**Person-following robot car**

**Who and why**
- A university student team needs a small wheeled robot car for open days.
- It follows one person indoors at a set gap. It drives on when they walk away, backs off when they come near and turns with them.
- Visitors should see the working parts without taking it apart.

**Volume**
- One a year.

**Following**
- Hold a gap of 0.3 to 1.0 m ahead of the front edge.
- Sense the person anywhere within 40° either side of straight ahead.
- Reach 0.3 m/s on level floor at 12 V.
- Turn on the spot on carpet, with tyre friction up to 1.
- Run 4 hours on a charge.

**Size and mass**
- Fit a 350 × 210 × 180 mm locker space, plugs and cables included.
- Weigh at most 1.5 kg.
- Keep 15 mm free under the body.

**Loads**
- A hand leaning on the middle of the top: 50 N.
- A thumb on the body's edge, halfway along one side: 50 N.
- Any wheel held still while driven, without harm to motor or electronics.
- No payload.

**Power and control**
- Motor supply: 12 V nominal. Batteries must be bought, sealed units; the lab forbids loose lithium cells.
- Batteries come out for charging without dismantling the robot.
- Start and stop from a phone; a hand switch cuts motor power.
- Firmware loads from a computer's USB port.

**Environment**
- Dry indoor floors.

**Shop and suppliers**
- A university workshop with saws, lathe, mill, sheet-metal tools, laser cutter, printers, a wood bench and a soldering bench. Outside firms offer circuit boards, castings, mouldings and catalogue parts.

The designer's answer:

**What the floor and the hands ask**

I plan on 1.3 kg, so a wheel carries 1.3 × 9.81 / 4 = 3.2 N on average. The 50 N hand lands 34 mm ahead of the wheels' midpoint. The front pair takes 80% of it, and a front wheel sees about 23 N. The thumb is harder on the wheels. It presses 69.5 mm from the centreline, over one side's tyres, so each of those two wheels sees 50 × 137 / 135 / 2 + 3.2 = 29 N. With one robot to build, no piece may need tooling.

**Steering and sensing**

| Choice | Option | Result |
|---|---|---|
| Steering | Four driven wheels, skid turns | Turns on the spot with no steering joint; chosen |
| | Steered front axle | Cannot turn on the spot |
| | Two driven wheels and a castor | Turns easily, but stands on three points and the small castor drags on carpet |
| Rangers | At the nose | Closer than 20 cm a reading is false, just as a person steps up to it |
| | At the rear, looking over the body | The body fills most of the blind zone; chosen |
| Layout | Batteries and boards on one deck | 213 + 135 = 348 mm long before any plug |
| | Three stacked decks | 260 mm long without plugs; chosen |

**Seeing legs over the body**

Three infrared rangers reach from 20 to 150 cm. Their card tilts up 25°, and the middle lens lies 163 mm behind the decks' front edge. The near limit is 200 × cos 25° − 163 = 18 mm ahead of that edge. The far limit is 1,500 × cos 25° − 163 = 1,200 mm. Across the required gap the beam meets the leg 350 to 680 mm above the floor; a level beam would meet shoes and ankles at 137 mm.

The side rangers are turned 45° on the card, which the tilt makes 48° in plan. The beams are narrow, so gaps remain between them. One ranger on a servo would sweep the gaps but look only one way at a time. The gaps miss the brief, so two multi-zone time-of-flight sensors, each seeing 45° wide, must replace the three rangers: 2 × 45° = 90° covers the 80° asked. Their reach on dark trousers needs a test, and the card and controller board must be redrawn to suit.

**Torque for a skid turn**

Wheelbase is 112 mm and track 135 mm. In a turn on the spot each tyre's friction points through the robot's centre, so its driving part is 56 / 87.7 = 0.64 of the whole. At a friction of 1 an average wheel needs 0.64 × 3.2 × 0.033 = 0.067 N·m; at 0.8 it needs 0.054.

The bought gear motor stalls at 0.0054 × 0.46 × 90 = 0.22 N·m. I allow a quarter of that, 0.056 N·m, steadily. The same motor with 48:1 gears would give only 0.030, so I take 90:1. Free speed is π × 0.066 × 106 / 60 = 0.37 m/s.

The wheel's moulded socket presses onto 8 mm of the flatted acetal shaft. Under the thumb the shaft bends at 29 × 19 / 10.4 = 53 MPa in its weak direction, against about 60 MPa at yield. That margin is thin, and the step where the flats begin eats into it. A press test must show whether the motors need metal shafts.

**A pocket from two flat sheets**

A laser cuts only right through. Two 3 mm sheets give what one 6 mm sheet would not: a pocket 3 mm deep. Each motor block seats in a notch of the lower sheet with 0.2 mm of play, which sets the wheel's direction, and two screws pull it against the upper sheet. The lower sheet narrows to 57.4 mm between the motors and has bays for their nuts.

The blocks are aluminium, because they take M3 threads in 5 mm of thickness. The packs lie 1.2 mm above the chassis on rubber pads, so the screws under them have heads only 0.8 mm high.

**Pieces and how they are made**

| Piece | Count | Material | Process |
|---|---|---|---|
| Chassis plate, doubler | 1 each | Acrylic, 3 mm | Laser-cut |
| Middle deck, top deck | 1 each | Acrylic, 2 mm | Laser-cut |
| Motor block | 4 | Aluminium 6061-T6 | Sawn from flat bar, milled, drilled, tapped |
| Sensor card | 1 | ABS, 1.5 mm | Milled, as ABS gives off toxic fumes under a laser; window corners filed square |
| Card wedge | 2 | PETG | Printed on its flat foot |
| Controller, driver boards | 1 each | FR4 | Etched and assembled |
| Motors, wheels, packs, rangers, standoffs, posts, leads | – | – | Bought |

Clear acrylic shows the works. It cracks if overtightened, so screws on it are snugged to 0.15 N·m and held with plastic-safe threadlocker.

**Two packs between the lower decks**

The sealed 12 V, 3.8 Ah pack feeds the motors. Its rocker faces forward at the nose and is the stop switch. A 5 V power bank behind it feeds the controller and rangers, so motor dips do not reset the processor. The gap between the decks is 25 mm; pad, 12 V pack and strap fill 24.4 mm. With the 12 V lead pushed aside and the straps undone from below, one pack slides out at the nose and the other at the tail.

**A wheel that is held still**

A stalled motor draws 0.55 A. MOSFET bridges lose 2 × 0.55² × 0.5 = 0.3 W a chip with both its motors stalled. A guard averages each motor's current and switches the bridges off at 0.34 A. That corresponds to 0.22 × 0.29 / 0.50 = 0.13 N·m at the wheel, nearly twice the hardest turn. At part power the guard can miss a held wheel, so each wheel needs a turn sensor, and the controller must cut the drive when a driven wheel stands still. Its place on the motor, four more inputs and their wires have yet to be worked out.

**Cables**

- The 12 V lead rounds the nose, runs back under the chassis in two clips and rises at the tail to the driver board.
- Motor wires come up between the wheels and are tied to the rear standoffs.
- The USB lead passes a ferrite beside the deck. Its spare length lies under the driver board, which stands on 12 mm spacers.
- The control plugs have two blanked ways, so they cannot go on turned round or one pin off.

**Order of assembly**

1. Screw the chassis sheets together; add standoffs and clips.
2. Bolt a block to each motor and screw the blocks up.
3. Tie the wires, stick on the pads, and fit the middle deck with its spacers and posts.
4. Slide in and strap the packs, then fit and plug in the boards.
5. Fit the top deck with card and rangers, tighten four caps, and press on the wheels.

Four caps and the three ranger plugs release the top deck when the boards need work.

**Check against the brief**

| Target | Verdict |
|---|---|
| Gap 0.3 to 1.0 m | To be tested with the new sensors; the three rangers meet it by geometry, 0.02 to 1.2 m straight ahead |
| Anywhere within 40° | Missed: gaps between three beams; a person who sidesteps is found on crossing a side beam |
| 0.3 m/s at 12 V | Met by calculation: about 0.33 m/s rolling at 0.09 A; about 0.25 m/s near 9 V |
| Turns at friction 1 | To be tested: 0.067 N·m is under the guard's 0.13 but over the steady 0.056, so long turns may heat the motors; the firmware must cap a turn's length at what a heating test allows |
| 4 hours | Met by calculation: 3.8 Ah / 0.8 A = 4.75 h of constant turning; the power bank gives 10 Ah × 3.7 V / 5 W = 7.4 h at its full 1 A, before losses |
| 350 × 210 × 180 mm | Met: under 306 × 184 × 158 mm with leads and ferrite |
| 1.5 kg | 1.3 kg estimated; to be weighed |
| 15 mm underneath | Met: 21 mm under the nuts of the lower motor bolts |
| 50 N on the top | To be tested: 22 MPa in the deck, where acrylic breaks at about 70; sag is 3 mm with ends held square, 12 mm with free ends, and plugs stand 7.9 mm below. The deck must become 3 mm thick, which sags 3.6 mm at most |
| 50 N on the edge | To be tested: about 17 MPa beside the wire slot is a quarter of acrylic's strength, but the wheel shafts see 53 MPa and the motor blocks' screws have little clamp to spare: 29 × 38 / 2.5 = 440 N of about 500 N, before the acrylic creeps. Blocks 8 mm thick need only 280 N and must replace them |
| Wheel held still | Missed at part power: under about four fifths pulse width the mean stays below 0.34 A and the guard does not trip |
| 12 V, charging | Met: both packs slide out once unplugged and unstrapped |
| No loose lithium cells | Met: both packs are sealed, and the clock runs off the controller's supply, so it loses the time at switch-off. A coin cell in an open clip would keep the time, but a child could pull it out and swallow it |
| Phone, stop switch, USB | Met: plug-in Bluetooth module, rocker, serial bridge |
| Works visible | Met: clear decks |

With all four wheels blocked, the motors draw 2.2 A from a 1 A pack until the guard acts. A 1.1 A resettable fuse backs it up, and the pack's own protection must be tried in that case. The 12 V plug stands 27 mm ahead of the decks, and its lead a little farther, so they take the first knock in a head-on bump. The chassis nose must gain a bumper that reaches past them.

The model that follows doesn't have the new sensors yet: it still carries the three narrow-beam rangers, and its wheels have no turn sensors. The bumper, the thicker top deck and the thicker motor blocks are also still to be drawn. All these points hold up its release. Please don't put the robot among visitors before they are settled.

design.py (build123d, millimetres) builds the pieces and their assembly, and ends with product, the parts list, where each made piece names the folder of its shop programs. Its other words: bodies: what moves as one, the first standing still; joins: how the copies of a body hold; joints: a tree, each at 0 in the pose drawn; couples: gears, screws, belts and cables; rolls: how it runs on the floor; cables: drawn only; order: each copy with the way it comes from, and how far; show: about six seconds of the product at work; along: threaded on before the wire is fixed; in_place: wound, tied or threaded where it sits; yearly: how many are made in a year; spec: the ratings, loads, sizes and flows of such a product; drives: what moves each axis. Part 1 of 3:

FILE: design.py
"""A four-wheeled, skid-steered robot that follows a person by three infrared rangers.

The nose points to -y and the robot's left is +x. The origin lies on the floor, midway between the wheels.
"""

import math

from build123d import *


UP = (Align.CENTER, Align.CENTER, Align.MIN)
DOWN = (Align.CENTER, Align.CENTER, Align.MAX)
SIDES = (1, -1)

# ---- Threads and holes
M3, M3_PITCH, M3_CLEAR = 3, 0.5, 3.4
LOW_HEAD_D, LOW_HEAD_H, LOW_HEAD_L = 6, 0.8, 10  # ultra-low-head M3 screws
M4, M4_PITCH, M4_CLEAR = 4, 0.7, 4.5
DRILL_POINT = 118
TAPPER, TAPPER_PILOT, TAPPER_CLEAR, TAPPER_HEAD = 2.2, 1.7, 2.6, 4.2

# ---- Running gear
WHEELBASE, TRACK = 112, 135
TYRE_D, TYRE_W = 66, 26
TYRE_WALL, TYRE_STRETCH = 2, 1.2  # the beads are smaller than the rim's seat and lips
TREAD_PITCHES, TREAD_DEPTH, TREAD_CROWN, TREAD_BLOCK, TREAD_SLANT = 26, 0.8, 1.6, 6.5, 0.3
TREAD_ROWS = [(0.5, 3.6, 0), (4.6, 7.7, -1.2), (8.7, 11.9, -1.6)]  # from, to across the tyre, and lead round it
RIM_D, RIM_SEAT, RIM_BORE, RIM_LIP, RIM_WINDOW = 51.6, 49, 46, 1.5, 44.4
SPOKES, SPOKE_DEPTH, SPOKE_DISH, WINDOW_APEX, WINDOW_ANGLE, WINDOW_R = 5, 6.5, 3.5, 7.5, 41, 6.5
HUB_D, HUB_OUT, HUB_DISH, HUB_DIMPLE, GUSSET_T = 12, 5.5, 1.2, 14, 1.2
SOCKET_GRIP = 0.06  # the moulded socket is this much smaller than the shaft, round and across the flats
AXLE_Z = TYRE_D / 2

# ---- TT gear motor: the shaft is z, the face on the block is z = 0, the motor lies at -x
BOX_X = 48  # outer face of the gearboxes
BOX_W, BOX_T, BOX_NOSE, BOX_TAIL, BOX_SEAM, BOX_WALL = 22.5, 18.8, 11.3, -26.3, 11, 1.2
BOX_BOLT_X, BOX_BOLT_SPAN, BOX_LUG = -20.5, 17.5, 14.3
BOX_SCREWS = [(-24, 4.8), (-24, -4.8)]
NECK_END, NECK_T, HOOK_X = -37, 17.4, -33
SHAFT_D, SHAFT_FLAT, SHAFT_OUT = 5.4, 3.7, 9
CAN_D, CAN_T, CAN_FRONT, CAN_END, CAN_WALL, CAP_END, CAP_BOSS = 20.2, 15.2, -28, -48, 0.5, -52, 1.3
TAG_X, TAG_SPAN, STRAP_W, STRAP_T = -50, 12, 8, 0.7
MOTOR_Z = BOX_T / 2
MODULE, BACKLASH, PIN_D, ROTOR_SHAFT = 0.5, 0.16, 2, 2  # gear train
PINION_TEETH, CROWN_TEETH, SMALL_TEETH, LARGE_TEETH, IDLER_TEETH, STEP_TEETH = 8, 25, 10, 38, 16, 32
PIN_X = -MODULE * (SMALL_TEETH + LARGE_TEETH) / 2
RATIO = CROWN_TEETH / PINION_TEETH * (LARGE_TEETH / SMALL_TEETH) ** 2 * STEP_TEETH / IDLER_TEETH
VOLTS, ROTOR_RPM, ROTOR_STALL, GEAR_EFFICIENCY = 12, 9600, 0.0054, 0.46  # the motor's 12 V winding: free speed, and N m at stall
IDLE_AMPS, STALL_AMPS, TRIP_AMPS = 0.05, 0.55, 0.34  # the driver's stall guard trips at TRIP_AMPS
BRIDGE_OHMS, SHUNT_OHMS = 0.5, 0.33
STALL_TORQUE, WHEEL_RPM = ROTOR_STALL * GEAR_EFFICIENCY * RATIO, ROTOR_RPM / RATIO
TRIP_TORQUE = STALL_TORQUE * (TRIP_AMPS - IDLE_AMPS) / (STALL_AMPS - IDLE_AMPS)
DRIVE_SHARE = 1 - IDLE_AMPS * (BRIDGE_OHMS + SHUNT_OHMS) / VOLTS

# ---- Motor blocks
BLOCK_T, BLOCK_W, BLOCK_H, BLOCK_AXIS = 5, 16, 23, 11.75  # the axle lies BLOCK_AXIS under the top
BLOCK_HOLE, BLOCK_SCREW_SPAN, BLOCK_THREAD, BLOCK_DRILL = 3.2, 9, 8, 9.5  # tapped top edge
BLOCK_X = BOX_X - BOX_T - BLOCK_T / 2
BLOCK_Y = WHEELBASE / 2 + BOX_BOLT_X

# ---- Decks
SHEET_T, DECK_T = 3, 2
CHASSIS_HALF, WING_HALF, NOSE_SHOULDER = 51.5, 71.5, 48
NOSE = (-138, -131.5, -99, -96)  # y at the middle, the shoulder, the wing's tip and its root
TAIL = (120, 114, 93, 92)
TAB_W, TAB_ROOT_R = 32, 6
WIRE_SLOT, TAB_SLOT_X, DECK_SLOT_AT = (10, 5.5), 58, (53.5, 28)  # a motor's plug passes through these
BAY_HALF, BAY_END, NUT_BAY_X, NUT_BAY_W, BLOCK_PLAY = 28.7, 74, 17, 8, 0.2  # the doubler clears the motors and locates their blocks
PORT_D, PORT_YS = 18, (-105, 96)
NOSE_SLOT_Y, NOSE_SLOT, WING_SLOT_AT, WING_SLOT, WING_SLOT_ANGLE = -129, (60, 3.5), (51, -119), (24, 3.5), 35
TIE_SLOT, TIE_SLOT_Y, TIE_SLOT_XS = (4, 8), -86, (16, 24, 32)
CHASSIS_SCREWS, CENTRE_SCREW = [(45, 82), (-45, 82)], (0, -30)  # the rear pair stands beside the 5 V pack's way out
LEAD_TURN_Y, LEAD_RISE, LEAD_SLOT, LEAD_BEND = 88, (-46, 101), (13, 5), 10  # so does the 12 V lead
LEAD_X, CLIP_YS, CLIP_W, CLIP_L, CLIP_T = -5.2, (-10, 60), 12, 10, 0.6  # the 12 V lead's clips under the doubler
DECK_W, DECK_FRONT, DECK_REAR, DECK_CORNER, TOP_CORNER = 121, -140, 72, 0.5, 4

# ---- Standoffs
STANDOFF_AF, STANDOFF_L, STANDOFF_X, STANDOFF_YS, STANDOFF_THREAD, STANDOFF_DRILL = 5, 25, 46, (-101, 25), 8, 9.5
SPACER_L = 12
POST_AF, POST_L, POST_X, POST_YS = 6.35, 38, 48.5, (-130, 12)
POST_THREAD, POST_DRILL, STUD_L, STUD_NECK, STUD_RELIEF = 8, 10, 6, 3, 1.6
CAP_HEX_L, CAP_TIP_D, CAP_TIP_L, CAP_THREAD, CAP_DRILL = 6.5, 4.6, 2.5, 4.6, 5.8
END_CHAMFER = 0.4
MOTOR_WIRE_D, TIE_W, TIE_T, TIE_HEAD, TIE_Z = 1.5, 2.5, 1, (5, 3.6, 4.7), 64  # a tie holds the motors' wires to each rear standoff
BUNDLE_X, BUNDLE_D = 4.5, 3.6  # the wires' place beside the standoff

# ---- Heights
UPPER_SHEET_Z = AXLE_Z + BLOCK_AXIS
LOWER_SHEET_Z = UPPER_SHEET_Z - SHEET_T
CHASSIS_TOP = UPPER_SHEET_Z + SHEET_T
MIDDLE_Z = CHASSIS_TOP + STANDOFF_L
MIDDLE_TOP = MIDDLE_Z + DECK_T
TOP_Z = MIDDLE_TOP + POST_L
TOP_TOP = TOP_Z + DECK_T

# ---- 12 V pack: the origin is the middle of its lower front edge
PACK_W, PACK_L, PACK_H, PACK_R, PACK_END_R, PACK_WALL, PACK_SEAM = 58, 121, 22, 3, 1.2, 1.5, 9.5
PACK_Y, PAD_W, PAD_L, PAD_T = -138, 20, 88, 1.2
STRAP_YS, BAND_W, BAND_T, BAND_X, BAND_SLOT, BAND_WINDOW = (-57, 15), 10, 1.2, 12.5, (2.5, 12), (32, 14)  # a strap round each pack
JACK_X, JACK_Z, JACK_HOLE, JACK_TONGUE, JACK_TONGUE_Z, TONGUE_PLAY = -4, 14, 6.5, 10, 6.5, 0.25
BARREL_D, BARREL_PIN, BARREL_L = 5.5, 2.1, 11  # DC plug 5.5 x 2.1
DC_GRIP_D, DC_GRIP_L, DC_RELIEF_L, DC_LEAD_D = 10, 17, 12, 3.3
JACK_L, JACK_TAG_L = 14.5, 2.5
ROCKER_X, ROCKER_Z, ROCKER_TILT, ROCKER_TAGS = 14.5, 14.7, 11, (0, 5)
ROCKER_RIM, ROCKER_CUT, ROCKER_DEPTH, ROCKER_TAG_L = (15, 10.5, 1.5), (13.5, 8.5), 10.5, 6  # KCD11 panel cut-out
GUARD_W, GUARD_L, GUARD_Z, GUARD_PEG_D, GUARD_PEGS = 38, 15, 5.9, 2.6, [(-15, 6), (6, 6)]  # protection board
CELL_W, CELL_L, CELL_T, CELL_Y, CELL_TAG_X, CELLS = 52, 96, 5, 23, 13, 3
CELL_ZS = [PACK_WALL + CELL_T * (k + 0.5) for k in range(CELLS)]
CELL_FOAM = PACK_H - 2 * PACK_WALL - CELLS * CELL_T  # 5 mm foam as fitted: it gives 1.5 more, a tenth of the cells' height, as they swell
RIB_T, RIB_YS, TAG_SLIT, CELL_PLAY = 1.2, (35, 71, 107), 6, 0.25  # ribs and a bulkhead locate the cells

# ---- 5 V pack, behind the 12 V pack
BANK_W, BANK_L, BANK_H, BANK_R, BANK_WALL, BANK_Y = 77, 91, 21, 6, 1.2, -16
BANK_CELL_D, BANK_CELL_L, BANK_USB_X, BANK_USB_Z = 18.4, 65, -18, 10.5  # 18650 cells
BANK_INLET_X, BANK_INLET = 18, (7.6, 2.8)  # micro-USB mouth for charging
USB_A = (12, 4.5, 12)  # USB-A plug: width, height, length
USB_MINI = (6.8, 3, 6.5)  # USB mini-B plug
CONTACT_GRIP = 0.04  # a socket's springs stand this much into the plug's way
USB_A_GRIP, USB_MINI_GRIP, USB_RELIEF_L, USB_LEAD_D = (16, 8, 18), (11, 7.5, 22), 9, 4
FERRITE_D, FERRITE_L, FERRITE_ENDS = 16, 36, [(86.5, -55, 87.5), (96, -20.5, 82.5)]
CHOKE_D, CHOKE_L, CHOKE_X, CHOKE_Y = 10, 40, 21, -14

# ---- Boards: parts are (x, y, turn) from the board's middle
BOARD_T, BOARD_R, BOARD_HOLE, PIN_TAIL = 1.6, 3, 3.2, 3.3
BOARD_Z = MIDDLE_TOP + SPACER_L
BOARD_TOP = BOARD_Z + BOARD_T
CONTROLLER_W, CONTROLLER_L, CONTROLLER_Y = 68, 62, -72
CONTROLLER_HOLES = [(s * 30, y) for y in (-27, 27) for s in SIDES]
USB_AT, USB_Z, AUX_AT, SMA_AT = (28.6, -5, 90), 2, (29.5, -17.5, 90), (8.1, -CONTROLLER_L / 2, 0)
MOTOR_HEADER_AT, SPARE_HEADER_AT = (-29, -12, 0), (0.5, -1, 90)
SENSOR_SOCKET_AT = (2, 27, 0)
RADIO_AT, RADIO_ROWS, RADIO_PITCH, RADIO_PINS, RADIO_SOCKET_H = (-8.6, -16, 0), 22, 2, 10, 4.3  # XBee socket
DISPLAY_AT, CARD_SLOT_AT = (17.5, -19, 0), (19, -22.5, 0)
DRIVER_W, DRIVER_L, DRIVER_Y = 70, 68, -2
DRIVER_HOLES = [(s * 30, y) for y in (-20, 29) for s in SIDES]
CHIP_ATS = [(s * 13, 6, 90 + s * 90) for s in SIDES]  # places of the driver's parts
DRIVER_HEADER_AT = (-13, -21, 0)
MOTOR_SOCKET_ATS = [(s * 30.5, y, 90) for y in (4, 16) for s in SIDES]
SUPPLY_AT = (19, 29, 180)
PITCH, HEADER_H, HEADER_PIN, HEADER_HOLE, JUMPER_H, JUMPER_D = 2.54, 2.5, 0.64, 1, 14, 1.3
MOTOR_WAYS, SENSOR_WAYS, SPARE_WAYS = 8, 9, 18
KEY_PINS = (3, 6)  # pulled from both control headers and blanked in their plugs, which so go on neither turned nor a pitch off
CHIP_BODY, CHIP_SPAN, CHIP_PINS, CHIP_PITCH, FINE_HOLE = (5.6, 8.2, 1.4), 7.6, 12, 0.65, 0.8  # SSOP-24
TERMINAL_PITCH, TERMINAL_W, TERMINAL_H, TERMINAL_ENTRY, TERMINAL_HOLE = 5, 7.4, 9.5, 3.2, 1.3

# ---- Rangers on their tilted card: y runs back from the card's upper front edge
CARD_W, CARD_L, CARD_T, CARD_TILT, CARD_Y, CARD_Z = 108, 36, 1.5, 25, 20, 131.5
WEDGE_X, WEDGE_W, WEDGE_FRONT, WEDGE_REAR, WEDGE_SCREW_YS = 44, 10, 25, 49, (29, 36)
WEDGE_PEG_D, WEDGE_PEG_AT, WEDGE_PLAY = 3, 14, 0.3
RANGER_ATS = [(46.5, 6, 45), (0, -0.5, 0), (-46.5, 6, -45)]
RANGER_W, RANGER_L, RANGER_H, RANGER_BACK, RANGER_HOLES, EAR_D, EAR_T = 29.5, 21.6, 13, 8.4, 37, 7.5, 1.5  # GP2Y0A02
HOOD_SPAN, HOOD_W, HOOD_H, HOOD_DEPTH = 19.5, 9.6, 11.6, 3
RANGER_SINK, RANGER_PLAY = (RANGER_H - HOOD_H) / 2, 0.2  # each ranger's back drops into a window of the card, which aims it
PH_PITCH, PH_Y, PH_H, PH_HOLE, SENSOR_WIRE_D = 2, 17.6, 6, 0.75, 1  # JST PH plug


# ======== Decks

def chassis_outline():
    """The plan of the bottom deck: a waist between the wheels, and a winged bumper at each end."""
    with BuildSketch() as plan:
        with BuildLine():
            for middle, shoulder, tip, root in (NOSE, TAIL):
                bow = ThreePointArc((-NOSE_SHOULDER, shoulder), (0, middle), (NOSE_SHOULDER, shoulder))
                for side, end in zip(SIDES, (1, 0)):
                    TangentArc((side * NOSE_SHOULDER, shoulder), (side * WING_HALF, tip), tangent=(bow % end) * side)
                    Line((side * WING_HALF, tip), (side * CHASSIS_HALF, root))
            for side in SIDES:
                Line((side * CHASSIS_HALF, NOSE[-1]), (side * CHASSIS_HALF, TAIL[-1]))
        make_face()
        with Locations(*[(0, y) for y in PORT_YS]):
            Circle(PORT_D / 2, mode=Mode.SUBTRACT)
        with Locations((0, NOSE_SLOT_Y)):
            SlotOverall(*NOSE_SLOT, mode=Mode.SUBTRACT)
        for side in SIDES:
            with Locations((side * WING_SLOT_AT[0], WING_SLOT_AT[1])):
                SlotOverall(*WING_SLOT, rotation=side * WING_SLOT_ANGLE, mode=Mode.SUBTRACT)
            with Locations(*[(side * x, TIE_SLOT_Y) for x in TIE_SLOT_XS]):
                RectangleRounded(*TIE_SLOT, 1, mode=Mode.SUBTRACT)
        with Locations(Vector(LEAD_RISE) - LEAD_WAY * (LEAD_SLOT[0] - LEAD_SLOT[1]) / 2):
            SlotOverall(*LEAD_SLOT, rotation=math.degrees(math.atan2(LEAD_WAY.Y, LEAD_WAY.X)), mode=Mode.SUBTRACT)
        with Locations(*CHASSIS_SCREWS, CENTRE_SCREW, *STANDOFFS[:2]):
            Circle(M3_CLEAR / 2, mode=Mode.SUBTRACT)
    return plan.sketch


LEAD_WAY = (Vector(LEAD_RISE) - Vector(LEAD_X, LEAD_TURN_Y)).normalized()
STANDOFFS = [(s * STANDOFF_X, y) for y in STANDOFF_YS for s in SIDES]
POSTS = [(s * POST_X, y) for y in POST_YS for s in SIDES]
CORNERS = [(s, end) for end in (-1, 1) for s in SIDES]
BLOCK_SCREWS = [(s * BLOCK_X, end * BLOCK_Y + k * BLOCK_SCREW_SPAN / 2) for s, end in CORNERS for k in SIDES]
SPACERS = [(x, CONTROLLER_Y + y) for x, y in CONTROLLER_HOLES] + [(x, DRIVER_Y + y) for x, y in DRIVER_HOLES]
WEDGE_SCREWS = [(s * WEDGE_X, y) for s in SIDES for y in WEDGE_SCREW_YS]


def make_chassis_plate():
    with BuildPart() as plate:
        with BuildSketch() as plan:
            add(chassis_outline())
            RectangleRounded(2 * WING_HALF, TAB_W, 2)
            fillet([plan.vertices().sort_by_distance((s * CHASSIS_HALF, end * TAB_W / 2, 0))[0] for s, end in CORNERS], TAB_ROOT_R)
            with Locations(*[(s * TAB_SLOT_X, 0) for s in SIDES]):
                SlotOverall(*WIRE_SLOT, mode=Mode.SUBTRACT)  # the motors' wires come up here
            with Locations(*[(s * (BAND_X + BAND_SLOT[0] / 2), y) for s in SIDES for y in STRAP_YS]):
                RectangleRounded(*BAND_SLOT, 1, mode=Mode.SUBTRACT)
        extrude(amount=SHEET_T)
        with Locations(*STANDOFFS[2:]):
            Hole(M3_CLEAR / 2)
        with Locations(*BLOCK_SCREWS):
            Hole(BLOCK_HOLE / 2)
    return plate.part


def make_chassis_doubler():
    with BuildPart() as doubler:
        with BuildSketch():
            add(chassis_outline())
            with Locations(*[(s * (BAY_HALF + WING_HALF), 0) for s in SIDES]):
                RectangleRounded(2 * WING_HALF, 2 * BAY_END, 2, mode=Mode.SUBTRACT)
            with Locations(*[(s * BLOCK_X, end * BLOCK_Y) for s, end in CORNERS]):  # each block seats in a notch, square to the chassis
                Rectangle(BLOCK_T + BLOCK_PLAY, BLOCK_W + BLOCK_PLAY, mode=Mode.SUBTRACT)
                RectangleRounded(2 * (BLOCK_X - NUT_BAY_X), NUT_BAY_W, 1.5, mode=Mode.SUBTRACT)
            with Locations(*[(0, y) for y in STRAP_YS]):  # the straps close here
                RectangleRounded(*BAND_WINDOW, 2, mode=Mode.SUBTRACT)
        extrude(amount=SHEET_T)
    return doubler.part


def make_middle_deck():
    with BuildPart() as deck:
        with BuildSketch():
            with Locations((0, (DECK_FRONT + DECK_REAR) / 2)):
                RectangleRounded(DECK_W, DECK_REAR - DECK_FRONT, DECK_CORNER)
            with Locations(*[(s * DECK_SLOT_AT[0], DECK_SLOT_AT[1]) for s in SIDES]):
                SlotOverall(*WIRE_SLOT, rotation=90, mode=Mode.SUBTRACT)  # for the motors' wires
        extrude(amount=DECK_T)
        with Locations(*STANDOFFS, *SPACERS):
            Hole(M3_CLEAR / 2)
        with Locations(*POSTS):
            Hole(M4_CLEAR / 2)
    return deck.part


def make_top_deck():
    with BuildPart() as deck:
        with BuildSketch() as plan:
            with Locations((0, (DECK_FRONT + DECK_REAR) / 2)):
                Rectangle(DECK_W, DECK_REAR - DECK_FRONT)
            front_left = plan.vertices().group_by(Axis.Y)[0].sort_by(Axis.X)[-1]
            others = plan.vertices() - [front_left]
            fillet(others, DECK_CORNER)
            fillet(plan.vertices().sort_by_distance(front_left)[0], TOP_CORNER)
        extrude(amount=DECK_T)
        with Locations(*POSTS):
            Hole(M4_CLEAR / 2)
        with Locations(*WEDGE_SCREWS):
            Hole(TAPPER_CLEAR / 2)
    return deck.part


# ======== Standoffs and motor blocks

def hexagon_bar(across, length):
    """A length of hexagon bar whose turned ends break the corners."""
    with BuildPart() as bar:
        Cylinder(across / 2 + 2 * END_CHAMFER, length, align=UP)
        chamfer(bar.edges().filter_by(GeomType.CIRCLE), 2 * END_CHAMFER + 0.1)
        with BuildSketch():
            RegularPolygon(across / 2, 6, major_radius=False)
        extrude(amount=length, mode=Mode.INTERSECT)
    return bar.part


def tapped_hole(d, pitch, thread, drill):
    """The room of a blind tapped hole, from z = 0 down."""
    core = (d - pitch) / 2
    with BuildPart() as room:
        with BuildSketch(Plane.XZ):
            Polygon((0, 0), (0, -drill - core / math.tan(math.radians(DRILL_POINT / 2))), (core, -drill), (core, -thread), (d / 2, -thread), (d / 2, 0), align=None)
        revolve(axis=Axis.Z)
    return room.part


def make_deck_standoff():
    with BuildPart() as standoff:
        add(hexagon_bar(STANDOFF_AF, STANDOFF_L))
        with Locations(Location((0, 0, STANDOFF_L)), Location((0, 0, 0), (180, 0, 0))):
            add(tapped_hole(M3, M3_PITCH, STANDOFF_THREAD, STANDOFF_DRILL), mode=Mode.SUBTRACT)
    return standoff.part


def make_board_spacer():
    with BuildPart() as spacer:
        add(hexagon_bar(STANDOFF_AF, SPACER_L))
        Hole(M3 / 2)
    return spacer.part


def make_post():
    with BuildPart() as post:
        add(hexagon_bar(POST_AF, POST_L))
        with Locations((0, 0, POST_L)):
            Cylinder(STUD_NECK / 2, STUD_RELIEF, align=UP)
        with Locations((0, 0, POST_L + STUD_RELIEF)):
            Cylinder(M4 / 2, STUD_L - STUD_RELIEF, align=UP)
        chamfer(post.edges().group_by(Axis.Z)[-1], END_CHAMFER)
        with Locations(Location((0, 0, 0), (180, 0, 0))):
            add(tapped_hole(M4, M4_PITCH, POST_THREAD, POST_DRILL), mode=Mode.SUBTRACT)
    return post.part


def make_post_cap():
    with BuildPart() as cap:
        add(hexagon_bar(POST_AF, CAP_HEX_L))
        with Locations((0, 0, CAP_HEX_L)):
            Cylinder(CAP_TIP_D / 2, CAP_TIP_L, align=UP)
        chamfer(cap.edges().group_by(Axis.Z)[-1], END_CHAMFER)
        with Locations(Location((0, 0, 0), (180, 0, 0))):
            add(tapped_hole(M4, M4_PITCH, CAP_THREAD, CAP_DRILL), mode=Mode.SUBTRACT)
    return cap.part


def make_cable_tie():
    """Drawn tight round a standoff on z and the wires beside it; its head points to +y."""
    corner = STANDOFF_AF / math.sqrt(3)
    with BuildSketch() as bundle:
        Circle(corner)
        with Locations((BUNDLE_X, 0)):
            Circle(BUNDLE_D / 2)
        lean = math.asin((corner - BUNDLE_D / 2) / BUNDLE_X)
        Polygon(*[(x + r * math.sin(lean), k * r * math.cos(lean)) for x, r, k in ((0, corner, -1), (BUNDLE_X, BUNDLE_D / 2, -1), (BUNDLE_X, BUNDLE_D / 2, 1), (0, corner, 1))], align=None)
    with BuildPart() as tie:
        with Locations((0, corner)):
            Box(*TIE_HEAD, align=(Align.CENTER, Align.MIN, Align.CENTER))
        fillet(tie.edges().filter_by(Axis.Y), TIE_T)
        with BuildSketch():
            add(bundle.sketch)
            offset(amount=TIE_T)
            add(bundle.sketch, mode=Mode.SUBTRACT)
        extrude(amount=TIE_W / 2, both=True)
    return tie.part


def make_motor_block():
    with BuildPart() as block:
        Box(BLOCK_T, BLOCK_W, BLOCK_H, align=DOWN)
        with Locations(*[Location((BLOCK_T / 2, 0, k * BOX_BOLT_SPAN / 2 - BLOCK_AXIS), (0, 90, 0)) for k in SIDES]):
            Hole(BLOCK_HOLE / 2)
        with Locations(*[(0, k * BLOCK_SCREW_SPAN / 2) for k in SIDES]):
            add(tapped_hole(M3, M3_PITCH, BLOCK_THREAD, BLOCK_DRILL), mode=Mode.SUBTRACT)
    return block.part


# ======== Wheel, bought as a unit: z = 0 is its inner side

def make_rim():
    lip, seat, bore, window = RIM_D / 2, RIM_SEAT / 2, RIM_BORE / 2, RIM_WINDOW / 2
    crown, face, back = TYRE_W - HUB_DISH, TYRE_W - SPOKE_DISH, TYRE_W - SPOKE_DISH - SPOKE_DEPTH
    socket = BOX_X + SHAFT_OUT - (TRACK - TYRE_W) / 2 + HUB_OUT
    flank = math.radians(WINDOW_ANGLE)
    with BuildPart() as rim:
        with BuildSketch(Plane.XZ):
            with BuildLine():
                Polyline((0, crown - 0.8), (0, -HUB_OUT), (HUB_D / 2 - 0.5, -HUB_OUT), (HUB_D / 2, 0.5 - HUB_OUT), (HUB_D / 2, back + 2),
                         (window, back), (bore, back - 2), (bore, 0.5), (bore + 0.5, 0), (lip - 0.5, 0), (lip, 0.5), (lip, RIM_LIP), (seat, RIM_LIP),
                         (seat, TYRE_W - RIM_LIP), (lip, TYRE_W - RIM_LIP), (lip, TYRE_W - 0.4), (lip - 0.4, TYRE_W), (lip - 2.4, TYRE_W),
                         (bore - 0.5, TYRE_W - 1), (bore - 0.5, face - 0.4), (window, face - 0.4))
                RadiusArc((window, face - 0.4), (HUB_DIMPLE / 2, crown), -60)
                Polyline((HUB_DIMPLE / 2, crown), (HUB_DIMPLE / 2 - 0.8, crown - 0.8), (0, crown - 0.8))
            make_face()
        revolve(axis=Axis.Z)
        with BuildSketch(mode=Mode.PRIVATE) as opening:
            Polygon((WINDOW_APEX, 0), *[(WINDOW_APEX + lip * math.cos(flank), -k * lip * math.sin(flank)) for k in SIDES], align=None)
            fillet(opening.vertices().sort_by(Axis.X)[0], WINDOW_R)
            Circle(window - 0.2, mode=Mode.INTERSECT)
            fillet(opening.vertices().group_by(Axis.X)[-1].filter_by(lambda v: abs(v.Y) > 1) or opening.vertices().group_by(Axis.X)[-2], 1)
        with BuildSketch():
            with PolarLocations(0, SPOKES, start_angle=90):
                add(opening.sketch)
        extrude(amount=TYRE_W, mode=Mode.SUBTRACT)
        with BuildPart(mode=Mode.PRIVATE) as gusset:  # behind each spoke
            with BuildSketch(Plane.XZ):
                Polygon((HUB_D / 2 - 1, back - 8), (window - 3, back + 1), (HUB_D / 2 - 1, back + 3), align=None)
            extrude(amount=GUSSET_T / 2, both=True)
        with PolarLocations(0, SPOKES, start_angle=-90):
            add(gusset.part)
        with BuildSketch(Plane.XY.offset(-HUB_OUT)):  # the TT motor's shaft, 5.4 with flats 3.7 apart
            Circle((SHAFT_D - SOCKET_GRIP) / 2)
            Rectangle(SHAFT_FLAT - SOCKET_GRIP, 2 * SHAFT_D, mode=Mode.INTERSECT)
        extrude(amount=socket, mode=Mode.SUBTRACT)
        chamfer(rim.faces().sort_by(Axis.Z)[0].inner_wires().edges(), 0.4)
    return rim.part


def make_tyre():
    """Hollow rubber tyre; z = 0 is its middle plane."""
    top, half, lip, seat = TYRE_D / 2, TYRE_W / 2, (RIM_D - TYRE_STRETCH) / 2, (RIM_SEAT - TYRE_STRETCH) / 2
    floor, edge, bead = top - TREAD_DEPTH, TREAD_ROWS[-1][1] + 0.2, TYRE_W / 2 - RIM_LIP
    with BuildPart() as crown:
        with BuildSketch(Plane.XZ):
            with BuildLine():
                ThreePointArc((top - TREAD_CROWN, -edge), (top, 0), (top - TREAD_CROWN, edge))
                Polyline((top - TREAD_CROWN, edge), (lip, edge), (lip, -edge), (top - TREAD_CROWN, -edge))
            make_face()
        revolve(axis=Axis.Z, revolution_arc=180)
    with BuildPart() as blocks:  # one pitch of the tread
        with BuildSketch(Plane.XZ.offset(-top - 1)):
            for side in SIDES:
                for inner, outer, lead in TREAD_ROWS:
                    a, b = lead + 1 + side * 0.6, lead + 1 + side * 0.6 - TREAD_SLANT * (outer - inner) * (outer < edge - 1)
                    corners = [(a - TREAD_BLOCK / 2, side * inner), (a + TREAD_BLOCK / 2, side * inner), (b + TREAD_BLOCK / 2, side * outer), (b - TREAD_BLOCK / 2, side * outer)]
                    Polygon(*corners[::side], align=None)
        extrude(amount=1 + TREAD_DEPTH + TREAD_CROWN + 0.4)
        add(crown.part, mode=Mode.INTERSECT)
    with BuildPart() as tyre:
        with BuildSketch(Plane.XZ):
            with BuildLine():
                ThreePointArc((floor - TREAD_CROWN, -edge), (floor, 0), (floor - TREAD_CROWN, edge))
                ThreePointArc((floor - TYRE_WALL - 1, 3 - edge), (floor - TYRE_WALL, 0), (floor - TYRE_WALL - 1, edge - 3))
                for k in SIDES:
                    RadiusArc((floor - TREAD_CROWN, k * edge), (lip + 3, k * half), -k * 3.5)
                    Polyline((lip + 3, k * half), (lip + 1.8, k * half), (lip + 1.6, k * (half - 0.4)), (lip, k * (half - 0.4)), (lip, k * bead),
                             (seat, k * bead), (seat, k * (edge - 3)), (floor - TYRE_WALL - 1, k * (edge - 3)))
            make_face()
        revolve(axis=Axis.Z)
        with PolarLocations(0, TREAD_PITCHES):
            add(blocks.part)
    return tyre.part


# ======== TT gear motor, bought as a unit

def gear_outline(teeth, turn=0):
    """Involute teeth of 20 degrees; with turn = 0 a tooth points along x."""
    pitch = MODULE * teeth / 2
    base, root = pitch * math.cos(math.radians(20)), pitch - 1.25 * MODULE
    involute = lambda r: math.tan(a := math.acos(min(base / r, 1))) - a
    flank = [(r, (math.pi * MODULE - BACKLASH) / (4 * pitch) + involute(pitch) - involute(r)) for r in (root, pitch, pitch + 0.9 * MODULE)]
    tooth = [(r, -a) for r, a in flank] + flank[::-1]
    with BuildSketch() as outline:
        Polygon(*[(r * math.cos(t := a + 2 * math.pi * (k + turn) / teeth), r * math.sin(t)) for k in range(teeth) for r, a in tooth], align=None)
    return outline.sketch


def flatted(d, across):
    """A circle with two flats, as the motor's can has."""
    with BuildSketch() as section:
        Circle(d / 2)
        Rectangle(2 * d, across, mode=Mode.INTERSECT)
    return section.sketch


def across_motor(x):
    return Plane((x, 0, MOTOR_Z), x_dir=(0, 1, 0), z_dir=(1, 0, 0))


def gearbox_half(keep):
    with BuildPart() as box:
        with Locations(((BOX_NOSE + BOX_TAIL) / 2, 0)):
            Box(BOX_NOSE - BOX_TAIL, BOX_W, BOX_T, align=UP)
        fillet(box.edges().filter_by(Axis.Z).group_by(Axis.X)[-1], 5)
        chamfer(box.faces().sort_by(Axis.Z)[-1].edges() + box.faces().sort_by(Axis.Z)[0].edges(), 0.4)
        with BuildSketch(across_motor(BOX_TAIL)):
            add(flatted(BOX_W - 0.2, NECK_T))
        extrude(amount=NECK_END - BOX_TAIL)
        with BuildSketch(Plane.XY.offset(MOTOR_Z - 1.5)):  # front lug
            with Locations((BOX_NOSE + 2, 0)):
                RectangleRounded(7, 5.4, 1)
            with Locations((BOX_LUG, 0)):
                Circle(1.2, mode=Mode.SUBTRACT)
        extrude(amount=3)
        with Locations((PIN_X, 0, BOX_T)):
            Cylinder(2, 2, align=UP)  # locating peg
        with Locations((HOOK_X, 0, MOTOR_Z)):
            Box(2, 3, NECK_T + 2 * STRAP_T)  # hooks for the strap
        bolts = [(BOX_BOLT_X, k * BOX_BOLT_SPAN / 2) for k in SIDES]
        with BuildSketch(Plane.XY.offset(BOX_WALL)):  # room for the gears
            with Locations((-5.9, 0)):
                RectangleRounded(32, BOX_W - 2 * BOX_WALL, 3.8)
            with Locations(*bolts):
                Circle(2.5, mode=Mode.SUBTRACT)
        extrude(amount=BOX_T - 2 * BOX_WALL, mode=Mode.SUBTRACT)
        with BuildSketch(across_motor(CAN_FRONT)):
            add(flatted(CAN_D, CAN_T))
        extrude(amount=NECK_END - CAN_FRONT, mode=Mode.SUBTRACT)
        with BuildSketch(across_motor(CAN_FRONT)):
            Circle(3.1)
        extrude(amount=7, mode=Mode.SUBTRACT)
        with Locations(*bolts):
            Hole(M3 / 2 + 0.05)
        Hole(SHAFT_D / 2 + 0.05)
        with Locations((PIN_X, 0, MOTOR_Z)):
            Cylinder(PIN_D / 2, BOX_T - 1, mode=Mode.SUBTRACT)
        with Locations(*[(x, y, BOX_T) for x, y in BOX_SCREWS]):
            CounterBoreHole(1, 1.7, 1.4, depth=13.4)
        split(bisect_by=Plane.XY.offset(BOX_SEAM), keep=keep)
    return box.part


def make_gearbox_base():
    return gearbox_half(Keep.BOTTOM)


def make_gearbox_cover():
    return gearbox_half(Keep.TOP)


def make_gearbox_screw():
    with BuildPart() as screw:
        Cylinder(1, 12, align=DOWN)
        Cylinder(1.6, 1.2, align=UP)
        with Locations((0, 0, 1.2), Location((0, 0, 1.2), (0, 0, 90))):
            Box(2, 0.4, 1.4, mode=Mode.SUBTRACT)
    return screw.part


def make_gear_pin():
    with BuildPart() as pin:
        Cylinder(PIN_D / 2, BOX_T - 1)
    return pin.part


def make_output_shaft():
    with BuildPart() as shaft:
        with BuildSketch(Plane.XY.offset(-SHAFT_OUT)):
            Circle(SHAFT_D / 2)
            Rectangle(SHAFT_FLAT, 2 * SHAFT_D, mode=Mode.INTERSECT)
        extrude(amount=BOX_T + 2 * SHAFT_OUT)
        chamfer(shaft.edges().group_by(Axis.Z)[0] + shaft.edges().group_by(Axis.Z)[-1], 0.3)
        with Locations((0, 0, MOTOR_Z)):
            Cylinder(SHAFT_D / 2, BOX_T + 1)  # round in the case's bores
        with BuildSketch(Plane.XY.offset(14.9)):
            add(gear_outline(LARGE_TEETH))
        extrude(amount=2.6)
        with Locations((0, 0, BOX_T + SHAFT_OUT), (0, 0, -SHAFT_OUT)):
            Cylinder(0.9, 12, mode=Mode.SUBTRACT)
    return shaft.part


def make_step_gear():
    with BuildPart() as gear:
        with BuildSketch(Plane.XY.offset(12.4)):
            add(gear_outline(STEP_TEETH, 0.5))
        extrude(amount=2.2)
        with BuildSketch(Plane.XY.offset(14.6)):
            add(gear_outline(SMALL_TEETH, 0.5))
        extrude(amount=2.9)
        Hole(PIN_D / 2 + 0.04, depth=2 * BOX_T)
    return gear.part


def make_idler_gear():
    with BuildPart() as gear:
        with BuildSketch(Plane.XY.offset(1.3)):
            add(gear_outline(LARGE_TEETH))
        extrude(amount=2.9)
        with BuildSketch(Plane.XY.offset(4.2)):
            add(gear_outline(IDLER_TEETH))
        extrude(amount=10.6)
        Hole(SHAFT_D / 2 + 0.04, depth=2 * BOX_T)
    return gear.part


def make_crown_gear():
    pitch, floor = MODULE * CROWN_TEETH / 2, MOTOR_Z - MODULE * (PINION_TEETH / 2 + 1.25)
    with BuildPart() as tooth:
        with BuildSketch(Plane.YZ.offset(pitch - 0.3)):
            Polygon((-0.45, floor), (0.45, floor), (0.12, floor + 2 * MODULE), (-0.12, floor + 2 * MODULE), align=None)
        extrude(amount=1.1)
    with BuildPart() as gear:
        with BuildSketch(Plane.XY.offset(1.3)):
            add(gear_outline(SMALL_TEETH, 0.5))
        extrude(amount=3.7)
        with Locations((0, 0, 5)):
            Cylinder(pitch + 1, floor - 5, align=UP)
            Cylinder(2, 7.3, align=UP)
        with PolarLocations(0, CROWN_TEETH, start_angle=180 + 180 / CROWN_TEETH):
            add(tooth.part)
        Hole(PIN_D / 2 + 0.04, depth=2 * BOX_T)
    return gear.part


def make_pinion():
    with BuildPart() as pinion:
        with BuildSketch(across_motor(PIN_X - MODULE * CROWN_TEETH / 2 + 0.8)):
            add(gear_outline(PINION_TEETH, -PINION_TEETH / 4))
            Circle(ROTOR_SHAFT / 2, mode=Mode.SUBTRACT)
        extrude(amount=-4)
    return pinion.part


def make_motor_can():
    with BuildPart() as can:
        with BuildSketch(across_motor(CAN_FRONT)):
            add(flatted(CAN_D, CAN_T))
        extrude(amount=CAN_END - CAN_FRONT)
        with BuildSketch(across_motor(CAN_FRONT)):
            Circle(3.1)  # front bush
        extrude(amount=1.7)
        with BuildSketch(across_motor(CAN_END)):
            add(flatted(CAN_D - 2 * CAN_WALL, CAN_T - 2 * CAN_WALL))
        extrude(amount=CAN_FRONT - CAN_END - CAN_WALL, mode=Mode.SUBTRACT)
        with Locations(across_motor(CAN_FRONT)):
            Cylinder(ROTOR_SHAFT / 2 + 0.02, 6, mode=Mode.SUBTRACT)
    return can.part


def make_motor_magnets():
    with BuildPart() as magnets:
        with BuildSketch(across_motor(CAN_FRONT - 3)):
            add(flatted(CAN_D - 2 * CAN_WALL, 12))
            Circle(6.8, mode=Mode.SUBTRACT)
        extrude(amount=-12)
    return magnets.part


def make_rotor():
    """Three poles on a shaft, with the commutator at the rear."""
    with BuildPart() as rotor:
        with BuildSketch(across_motor(CAP_END - CAP_BOSS + 0.2)):
            Circle(ROTOR_SHAFT / 2)
        extrude(amount=PIN_X - MODULE * CROWN_TEETH / 2 + 0.8 - (CAP_END - CAP_BOSS + 0.2))
        with BuildSketch(across_motor(CAN_FRONT - 4.5)):
            Circle(6.4)
            Circle(5.4, mode=Mode.SUBTRACT)
            with PolarLocations(6, 3, start_angle=60):
                Rectangle(3, 2, mode=Mode.SUBTRACT)
            with PolarLocations(3, 3):
                Rectangle(5.6, 2)
            Circle(2)
        extrude(amount=-9)
        with BuildSketch(across_motor(CAP_END + 1.1)):
            Circle(2)
        extrude(amount=5)
        with BuildSketch(across_motor(CAN_FRONT - CAN_WALL - 0.1)):
            Circle(1.8)  # thrust collar
        extrude(amount=-1)
    return rotor.part


def make_windings():
    with BuildPart() as coil:
        with BuildSketch(Plane.YZ.offset(2.4)):
            RectangleRounded(5, 12, 1.5)
            Rectangle(2, 9, mode=Mode.SUBTRACT)
        extrude(amount=2.2)
    with BuildPart() as windings:
        with Locations(across_motor(CAN_FRONT - 9)):
            with PolarLocations(0, 3):
                add(coil.part)
    return windings.part


def make_end_cap():
    with BuildPart() as cap:
        with BuildSketch(across_motor(CAN_END)):
            add(flatted(CAN_D, CAN_T))
        extrude(amount=CAP_END - CAN_END)
        chamfer(cap.faces().sort_by(Axis.X)[0].edges(), 0.6)
        with BuildSketch(across_motor(CAP_END)):
            Circle(4.5)  # rear bush
        extrude(amount=-CAP_BOSS)
        with BuildSketch(across_motor(CAN_END)):
            add(flatted(CAN_D - 3, CAN_T - 3))
        extrude(amount=CAP_END - CAN_END + 1, mode=Mode.SUBTRACT)
        with Locations(across_motor(CAP_END)):
            Cylinder(ROTOR_SHAFT / 2 + 0.02, 6, mode=Mode.SUBTRACT)
        add(make_brushes(), mode=Mode.SUBTRACT)
    return cap.part


def make_brushes():
    """Two leaves that bear on the commutator and end outside as solder tags."""
    tag = TAG_SPAN / 2
    with BuildPart() as brushes:
        with BuildSketch(across_motor(TAG_X)):
            Polygon((2.02, -1), (2.3, -1), (2.3, 2), (tag + 0.15, 4.5), (tag + 0.15, MOTOR_Z), (tag - 0.15, MOTOR_Z), (tag - 0.15, 4.7), (2.02, 2.2), align=None)
            mirror(about=Plane.YZ)
        extrude(amount=0.8, both=True)
    return brushes.part


def make_motor_strap():
    end = CAP_END - CAP_BOSS
    with BuildPart() as strap:
        with BuildSketch(Plane.XZ):
            with Locations((end - STRAP_T, MOTOR_Z)):
                RectangleRounded(50, NECK_T + 2 * STRAP_T, 2 + STRAP_T, align=(Align.MIN, Align.CENTER))
            with Locations((end, MOTOR_Z)):
                RectangleRounded(50, NECK_T, 2, align=(Align.MIN, Align.CENTER), mode=Mode.SUBTRACT)
        extrude(amount=STRAP_W / 2, both=True)
        split(bisect_by=Plane.YZ.offset(HOOK_X + 3), keep=Keep.BOTTOM)
        with Locations((HOOK_X, 0, MOTOR_Z)):
            Box(2, 3.2, 2 * BOX_T, mode=Mode.SUBTRACT)
    return strap.part


# ======== 12 V pack, bought as a sealed unit

def pack_shell():
    """The closed, hollow case with its bulkhead and ribs; the halves are welded at the seam."""
    with BuildPart() as shell:
        with BuildSketch(Plane.XZ):
            with Locations((0, PACK_H / 2)):
                RectangleRounded(PACK_W, PACK_H, PACK_R)
        extrude(amount=-PACK_L)
        fillet(shell.edges().group_by(Axis.Y)[0] + shell.edges().group_by(Axis.Y)[-1], PACK_END_R)
        with BuildSketch(Plane.XZ.offset(-PACK_WALL)):
            with Locations((0, PACK_H / 2)):
                RectangleRounded(PACK_W - 2 * PACK_WALL, PACK_H - 2 * PACK_WALL, PACK_R - PACK_WALL)
        extrude(amount=2 * PACK_WALL - PACK_L, mode=Mode.SUBTRACT)
        with BuildSketch(Plane.XY.offset(PACK_H / 2)):
            with Locations((0, CELL_Y - CELL_PLAY - RIB_T / 2)):
                Rectangle(PACK_W - PACK_WALL, RIB_T)
                with GridLocations(2 * CELL_TAG_X, 0, 2, 1):
                    Rectangle(TAG_SLIT, RIB_T, mode=Mode.SUBTRACT)
            with Locations(*[(s * (CELL_W / 2 + CELL_PLAY + PACK_WALL / 2), y) for s in SIDES for y in RIB_YS]):
                Rectangle(PACK_WALL, RIB_T)
        extrude(amount=PACK_H / 2 - PACK_WALL, both=True)
        with BuildSketch(Plane.XY.offset(PACK_SEAM)):  # shadow line at the seam
            with Locations((0, PACK_L / 2)):
                Rectangle(PACK_W + 2, PACK_L + 2)
                RectangleRounded(PACK_W - 0.6, PACK_L - 0.6, PACK_END_R, mode=Mode.SUBTRACT)
            with Locations((JACK_X, 0)):
                Rectangle(JACK_TONGUE, 4, mode=Mode.SUBTRACT)
        extrude(amount=-0.4, mode=Mode.SUBTRACT)
    return shell.part


def make_pack_base():
    with BuildPart() as base:
        add(pack_shell())
        split(bisect_by=Plane.XY.offset(PACK_SEAM), keep=Keep.BOTTOM)
        with Locations(*[(x, y, PACK_WALL) for x, y in GUARD_PEGS]):
            Cylinder(GUARD_PEG_D, GUARD_Z - PACK_WALL, align=UP)
            Cylinder(GUARD_PEG_D / 2, GUARD_Z + BOARD_T - PACK_WALL, align=UP)
        with Locations(*[(x, y, GUARD_Z + BOARD_T) for x, y in GUARD_PEGS]):
            Cylinder(0.75 * GUARD_PEG_D, GUARD_PEG_D / 3, align=UP)  # staked over the protection board
        with Locations((JACK_X, 0, JACK_TONGUE_Z - TONGUE_PLAY)):
            Box(JACK_TONGUE + 2 * TONGUE_PLAY, 2 * PACK_WALL + 1, PACK_H, align=UP, mode=Mode.SUBTRACT)
    return base.part


def make_pack_lid():
    with BuildPart() as lid:
        add(pack_shell())
        split(bisect_by=Plane.XY.offset(PACK_SEAM), keep=Keep.TOP)
        with Locations((JACK_X, PACK_WALL / 2, JACK_TONGUE_Z)):
            Box(JACK_TONGUE, PACK_WALL, PACK_SEAM - JACK_TONGUE_Z, align=UP)
        with BuildSketch(Plane.XZ):
            with Locations((JACK_X, JACK_Z)):
                Circle(JACK_HOLE / 2)
            with Locations((ROCKER_X, ROCKER_Z)):
                Rectangle(*ROCKER_CUT)
        extrude(amount=-PACK_WALL, mode=Mode.SUBTRACT)
    return lid.part


def make_pouch_cells():
    """Taped into one stack."""
    with BuildPart() as cell:
        Box(CELL_W, CELL_L, CELL_T, align=(Align.CENTER, Align.MIN, Align.CENTER))
        fillet(cell.edges().filter_by(Axis.Y), 1.5)
        with Locations(*[(s * CELL_TAG_X, 0) for s in SIDES]):
            Box(4, 2.5, 0.3, align=(Align.CENTER, Align.MAX, Align.CENTER))
    with BuildPart() as stack:
        with Locations(*[(0, CELL_Y, z) for z in CELL_ZS]):
            add(cell.part)
    return stack.part


def make_cell_foam():
    """The lid squeezes it onto the cells."""
    with BuildPart() as foam:
        Box(CELL_W - 10, CELL_L - 10, CELL_FOAM, align=UP)
    return foam.part


def make_protection_board():
    with BuildPart() as board:
        with Locations((0, PACK_WALL + 0.3 + GUARD_L / 2)):
            Box(GUARD_W, GUARD_L, BOARD_T, align=UP)
        with Locations((-12, 11.5, BOARD_T), (5, 13, BOARD_T)):
            Box(4, 5, 1.5, align=UP)  # protection chip and its switches
        with Locations(*GUARD_PEGS):
            Hole(GUARD_PEG_D / 2)
    return board.part


def make_dc_socket():
    """z = 0 is the plug's axis, y = 0 the mouth."""
    drop = JACK_Z - GUARD_Z - BOARD_T
    with BuildPart() as socket:
        with Locations((0, 0, -drop)):
            Box(9, 3.5, drop + 4.5, align=(Align.CENTER, Align.MIN, Align.MIN))
            Box(9, JACK_L, drop, align=(Align.CENTER, Align.MIN, Align.MIN))
        with BuildSketch(Plane.XZ):
            Circle(4.2)
        extrude(amount=-JACK_L)
        with Locations((0, JACK_L)):
            Box(0.5, JACK_TAG_L, 2, align=(Align.CENTER, Align.MIN, Align.CENTER))  # the centre pin's solder tag
        with BuildSketch(Plane.XZ):
            Circle(BARREL_D / 2)
            Circle(BARREL_PIN / 2, mode=Mode.SUBTRACT)
        extrude(amount=-9.5, mode=Mode.SUBTRACT)
    return socket.part


def make_rocker_housing():
    (long, wide, rim), (cut_l, cut_w) = ROCKER_RIM, ROCKER_CUT
    with BuildPart() as housing:
        Box(long, wide, rim, align=UP)
        chamfer(housing.faces().sort_by(Axis.Z)[-1].edges(), 1)
        Box(cut_l - 0.3, cut_w - 0.3, ROCKER_DEPTH, align=DOWN)
        with BuildSketch(Plane.XZ):  # snap wedges behind the panel
            Polygon((cut_l / 2 - 0.2, -PACK_WALL), (cut_l / 2 - 0.2, -6.8), (cut_l / 2 + 0.5, -PACK_WALL - 0.4), (cut_l / 2 + 0.5, -PACK_WALL), align=None)
            mirror(about=Plane.YZ)
        extrude(amount=1.8, both=True)
        with Locations((0, 0, -4)):
            Box(cut_l - 2.3, cut_w - 1.7, long, align=UP, mode=Mode.SUBTRACT)
        with Locations(Location((0, 0, rim / 3), (90, 0, 0))):
            Cylinder(0.65, cut_w - 0.8, mode=Mode.SUBTRACT)
        with Locations(*[(x, 0, -ROCKER_DEPTH) for x in ROCKER_TAGS]):
            Box(0.8, 2.8, ROCKER_TAG_L, align=DOWN)
    return housing.part


def make_rocker():
    r, rise = ROCKER_CUT[0] / 2 - 1.3, math.tan(math.radians(ROCKER_TILT))
    with BuildPart() as rocker:
        with BuildSketch(Plane.XZ):
            Circle(r)
            Polygon((0, 1.6), (-r, 1.6 + r * rise), (-r, -2), (r, -2), (r, 1.6 + r * rise), align=None, mode=Mode.INTERSECT)
        extrude(amount=ROCKER_CUT[1] / 2 - 1, both=True)
        Cylinder(0.6, ROCKER_CUT[1] - 0.9, rotation=(90, 0, 0))
    return rocker.part


def make_pack_pad():
    with BuildPart() as pad:
        Box(PAD_W, PAD_L, PAD_T, align=UP)
    return pad.part


def battery_strap(wide, high, corner):
    """Round a pack that lies on z = 0, down through the chassis plate, and closed on itself below it."""
    drop = PAD_T + SHEET_T
    with BuildPart() as strap:
        with BuildSketch(Plane.XZ):
            for more, mode in ((BAND_T, Mode.ADD), (0, Mode.SUBTRACT)):
                with Locations((0, high / 2)):
                    RectangleRounded(wide + 2 * more, high + 2 * more, corner + more, mode=mode)
                RectangleRounded(2 * (BAND_X + more), 2 * (drop + more), more + 0.01, mode=mode)
            with Locations((0, -drop - BAND_T)):
                Rectangle(2 * BAND_X, BAND_T, align=(Align.CENTER, Align.MAX))  # the lap
        extrude(amount=BAND_W / 2, both=True)
    return strap.part


def make_pack_strap():
    return battery_strap(PACK_W, PACK_H, PACK_R)


def make_bank_strap():
    return battery_strap(BANK_W, BANK_H, BANK_R)


# ======== 5 V pack, bought as a unit: the origin is the middle of its lower front edge

def make_bank_case():
    with BuildPart() as case:
        with BuildSketch(Plane.XZ):
            with Locations((0, BANK_H / 2)):
                RectangleRounded(BANK_W, BANK_H, BANK_R)
        extrude(amount=-BANK_L)
        fillet(case.edges().group_by(Axis.Y)[0] + case.edges().group_by(Axis.Y)[-1], 1)
        with BuildSketch(Plane.XZ.offset(-BANK_WALL)):
            with Locations((0, BANK_H / 2)):
                RectangleRounded(BANK_W - 2 * BANK_WALL, BANK_CELL_D, BANK_R - BANK_WALL)
        extrude(amount=2 * BANK_WALL - BANK_L, mode=Mode.SUBTRACT)
        with Locations((BANK_USB_X, BANK_L, BANK_USB_Z)):
            Box(USB_A[0] + 1, 4, USB_A[1] + 1, mode=Mode.SUBTRACT)
        with Locations((BANK_INLET_X, BANK_L, BANK_USB_Z - 1.3)):
            Box(BANK_INLET[0], 4, BANK_INLET[1], mode=Mode.SUBTRACT)
    return case.part


def make_bank_cells():
    with BuildPart() as cells:
        with GridLocations(BANK_CELL_D + 0.1, 0, 4, 1):
            Cylinder(BANK_CELL_D / 2, BANK_CELL_L - 1.2, align=UP)
            Cylinder(3.3, BANK_CELL_L, align=UP)
    return cells.part

def make_bank_board():
    """The boost converter with its USB-A socket."""
    wide, high, deep = USB_A
    top = BANK_USB_Z - high / 2 - 0.5
    with BuildPart() as board:
        with Locations((0, BANK_L - BANK_WALL, top)):
            Box(BANK_W - 2 * BANK_WALL, BANK_L - 2 * BANK_WALL - BANK_CELL_L, 1.2, align=(Align.CENTER, Align.MAX, Align.MAX))
        with Locations((BANK_USB_X, BANK_L, BANK_USB_Z)):
            Box(wide + 1, deep + 2, high + 1, align=(Align.CENTER, Align.MAX, Align.CENTER))
            Box(wide - CONTACT_GRIP, deep - 2, high - CONTACT_GRIP, align=(Align.CENTER, Align.MAX, Align.CENTER), mode=Mode.SUBTRACT)
        with Locations((8, BANK_L - 14, top)):
            Cylinder(3.5, 4, align=UP)  # inductor
    return board.part


# ======== Leads' plugs: z = 0 is the face of the grip, the lead leaves at +z

def strain_relief(start, length, root, tip):
    """A tapering sleeve with four ribs."""
    with BuildPart() as sleeve:
        with Locations((0, 0, start)):
            Cone(root / 2 - 0.8, tip / 2 - 0.6, length, align=UP)
        for k in range(4):
            with Locations((0, 0, start + length * (k + 1) / 4)):
                Cylinder((root + (tip - root) * k / 3) / 2, length / 6, align=DOWN)
    return sleeve.part


def make_dc_plug():
    with BuildPart() as plug:
        Cone(DC_GRIP_D / 2, DC_GRIP_D / 2 - 0.5, DC_GRIP_L, align=UP)
        chamfer(plug.edges().filter_by(GeomType.CIRCLE), 0.5)
        add(strain_relief(DC_GRIP_L, DC_RELIEF_L, DC_GRIP_D - 1, 6.5))
    return plug.part


def make_dc_barrel():
    with BuildPart() as barrel:
        Cylinder(BARREL_D / 2, BARREL_L, align=DOWN)
        chamfer(barrel.edges().sort_by(Axis.Z)[0], 0.4)
        Hole(BARREL_PIN / 2)
    return barrel.part


def usb_plug(shell, grip):
    with BuildPart() as plug:
        Box(*grip, align=UP)
        fillet(plug.edges().filter_by(Axis.Z), 1.8)
        chamfer(plug.faces().sort_by(Axis.Z)[-1].edges(), 0.6)
        Box(*shell, align=DOWN)
        chamfer(plug.faces().sort_by(Axis.Z)[0].edges(), 0.3)
        add(strain_relief(grip[2], USB_RELIEF_L, 7, 5.8))
    return plug.part


def make_usb_mini_plug():
    return usb_plug(USB_MINI, USB_MINI_GRIP)


def make_usb_a_plug():
    return usb_plug(USB_A, USB_A_GRIP)


def make_ferrite():
    with BuildPart() as ferrite:
        Cylinder(FERRITE_D / 2, FERRITE_L - 6)
        fillet(ferrite.edges().filter_by(GeomType.CIRCLE), 2)
        Cylinder(4, FERRITE_L)
        with Locations(*[(0, 0, 3 * k) for k in range(-2, 3)]):
            Torus(FERRITE_D / 2 + 0.1, 0.5, mode=Mode.SUBTRACT)
        Hole(USB_LEAD_D / 2)
    return ferrite.part


def make_lead_clip():
    """Stuck on at z = 0; the lead is pushed in from the side."""
    r = DC_LEAD_D / 2
    with BuildPart() as clip:
        with BuildSketch(Plane.XZ):
            with Locations((0, -CLIP_T - r)):
                Circle(r + CLIP_T)
                Circle(r, mode=Mode.SUBTRACT)
            with Locations((-r, -CLIP_T)):
                Rectangle(2 * r, 1.6 * r, align=(Align.CENTER, Align.MAX), mode=Mode.SUBTRACT)
            Rectangle(CLIP_W, CLIP_T, align=(Align.CENTER, Align.MAX))
            with Locations((r / 2, -CLIP_T)):
                Rectangle(r, CLIP_T / 2, align=(Align.MIN, Align.MAX))
        extrude(amount=CLIP_L / 2, both=True)
    return clip.part


def make_choke():
    with BuildPart() as choke:
        Cylinder(CHOKE_D / 2, CHOKE_L)
        fillet(choke.edges().filter_by(GeomType.CIRCLE), 2)
        Hole(USB_LEAD_D / 2)
    return choke.part


# ======== Boards and the parts that stand on them: z = 0 of a part is the board's top

def spot(at, z=0):
    return Location((at[0], at[1], z), (0, 0, at[2]))


def pin_grid(columns, rows, across=PITCH, along=PITCH):
    return [((i - (columns - 1) / 2) * across, (j - (rows - 1) / 2) * along) for i in range(columns) for j in range(rows)]


RADIO_GRID = pin_grid(2, RADIO_PINS, RADIO_ROWS, RADIO_PITCH)
CONTROL_GRID = sorted(pin_grid(2, MOTOR_WAYS), key=lambda pin: (-pin[1], pin[0]))  # in the order of the pins' numbers
CONTROL_PINS = [pin for number, pin in enumerate(CONTROL_GRID, 1) if number not in KEY_PINS]
SPARE_GRID = pin_grid(1, SPARE_WAYS)


def bare_board(wide, long, holes, parts):
    with BuildPart() as board:
        with BuildSketch():
            RectangleRounded(wide, long, BOARD_R)
            with Locations(*holes):
                Circle(BOARD_HOLE / 2, mode=Mode.SUBTRACT)
            for at, pins, d in parts:
                with Locations(spot(at)):
                    with Locations(*pins):
                        Circle(d / 2, mode=Mode.SUBTRACT)
        extrude(amount=BOARD_T)
    return board.part


def make_controller_board():
    return bare_board(CONTROLLER_W, CONTROLLER_L, CONTROLLER_HOLES, [
        (MOTOR_HEADER_AT, CONTROL_GRID, HEADER_HOLE), (SPARE_HEADER_AT, SPARE_GRID, HEADER_HOLE), (SENSOR_SOCKET_AT, pin_grid(SENSOR_WAYS, 1, PH_PITCH), PH_HOLE),
        (RADIO_AT, RADIO_GRID, FINE_HOLE), (AUX_AT, pin_grid(2, 1, TERMINAL_PITCH), TERMINAL_HOLE)])


def make_driver_board():
    return bare_board(DRIVER_W, DRIVER_L, DRIVER_HOLES, [
        (DRIVER_HEADER_AT, CONTROL_GRID, HEADER_HOLE), *[(at, pin_grid(2, 1, PH_PITCH), PH_HOLE) for at in MOTOR_SOCKET_ATS],
        (SUPPLY_AT, pin_grid(2, 1, TERMINAL_PITCH), TERMINAL_HOLE)])


def header_bar(columns, rows):
    with BuildPart() as bar:
        Box(columns * PITCH, rows * PITCH, HEADER_H, align=UP)
        with Locations(*pin_grid(columns, rows)):
            Box(HEADER_PIN - CONTACT_GRIP, HEADER_PIN - CONTACT_GRIP, 3 * HEADER_H, mode=Mode.SUBTRACT)
    return bar.part


def header_pins(spots):
    with BuildPart() as pins:
        with Locations(*[(x, y, -PIN_TAIL) for x, y in spots]):
            Box(HEADER_PIN, HEADER_PIN, PIN_TAIL + HEADER_H + 6, align=UP)
    return pins.part


def make_control_header():
    return header_bar(2, MOTOR_WAYS)


def make_control_header_pins():
    return header_pins(CONTROL_PINS)


def make_jumper_plug():
    """Crimp housing for a 2.54 mm header, with the key's two ways blanked; z = 0 is the header's top."""
    with BuildPart() as housing:
        Box(2 * PITCH - 0.4, MOTOR_WAYS * PITCH - 0.4, JUMPER_H, align=UP)
        with Locations(*CONTROL_GRID):
            Box(PITCH - 0.2, PITCH - 0.2, JUMPER_H, align=UP)
        with Locations(*CONTROL_PINS):
            Box(HEADER_PIN - CONTACT_GRIP, HEADER_PIN - CONTACT_GRIP, 7, align=UP, mode=Mode.SUBTRACT)
    return housing.part


def make_spare_header():
    return header_bar(1, SPARE_WAYS)


def make_spare_header_pins():
    return header_pins(SPARE_GRID)


def ph_socket(ways):
    """JST PH, with pin 1 at -x; the window in its wall at +y takes the plug's key."""
    with BuildPart() as socket:
        Box(ways * PH_PITCH + 1.9, 4.6, PH_H, align=UP)
        with Locations((0, 0, 1)):
            Box(ways * PH_PITCH + 0.8 - CONTACT_GRIP, 3.4 - CONTACT_GRIP, PH_H, align=UP, mode=Mode.SUBTRACT)
        with Locations((0, 2, 2)):
            Box((ways - 1) * PH_PITCH - 0.6, 2, PH_H, align=UP, mode=Mode.SUBTRACT)
        with Locations(*pin_grid(ways, 1, PH_PITCH)):
            Box(0.5, 0.5, PIN_TAIL, align=DOWN)
    return socket.part


def ph_plug(ways):
    with BuildPart() as plug:
        with Locations((0, 0, 1)):
            Box(ways * PH_PITCH + 0.8, 3.4, PH_H, align=UP)
        with Locations((0, 1.8, 2.2)):
            Box((ways - 1) * PH_PITCH - 1, 0.8, PH_H - 1.2, align=UP)  # key
        with Locations((0, 0, PH_H + 1)):
            Box(ways * PH_PITCH + 1.9, 4.4, 1, align=UP)
    return plug.part


def make_sensor_socket():
    return ph_socket(SENSOR_WAYS)


def make_sensor_plug():
    return ph_plug(SENSOR_WAYS)


def make_motor_socket():
    return ph_socket(2)


def make_motor_plug():
    return ph_plug(2)
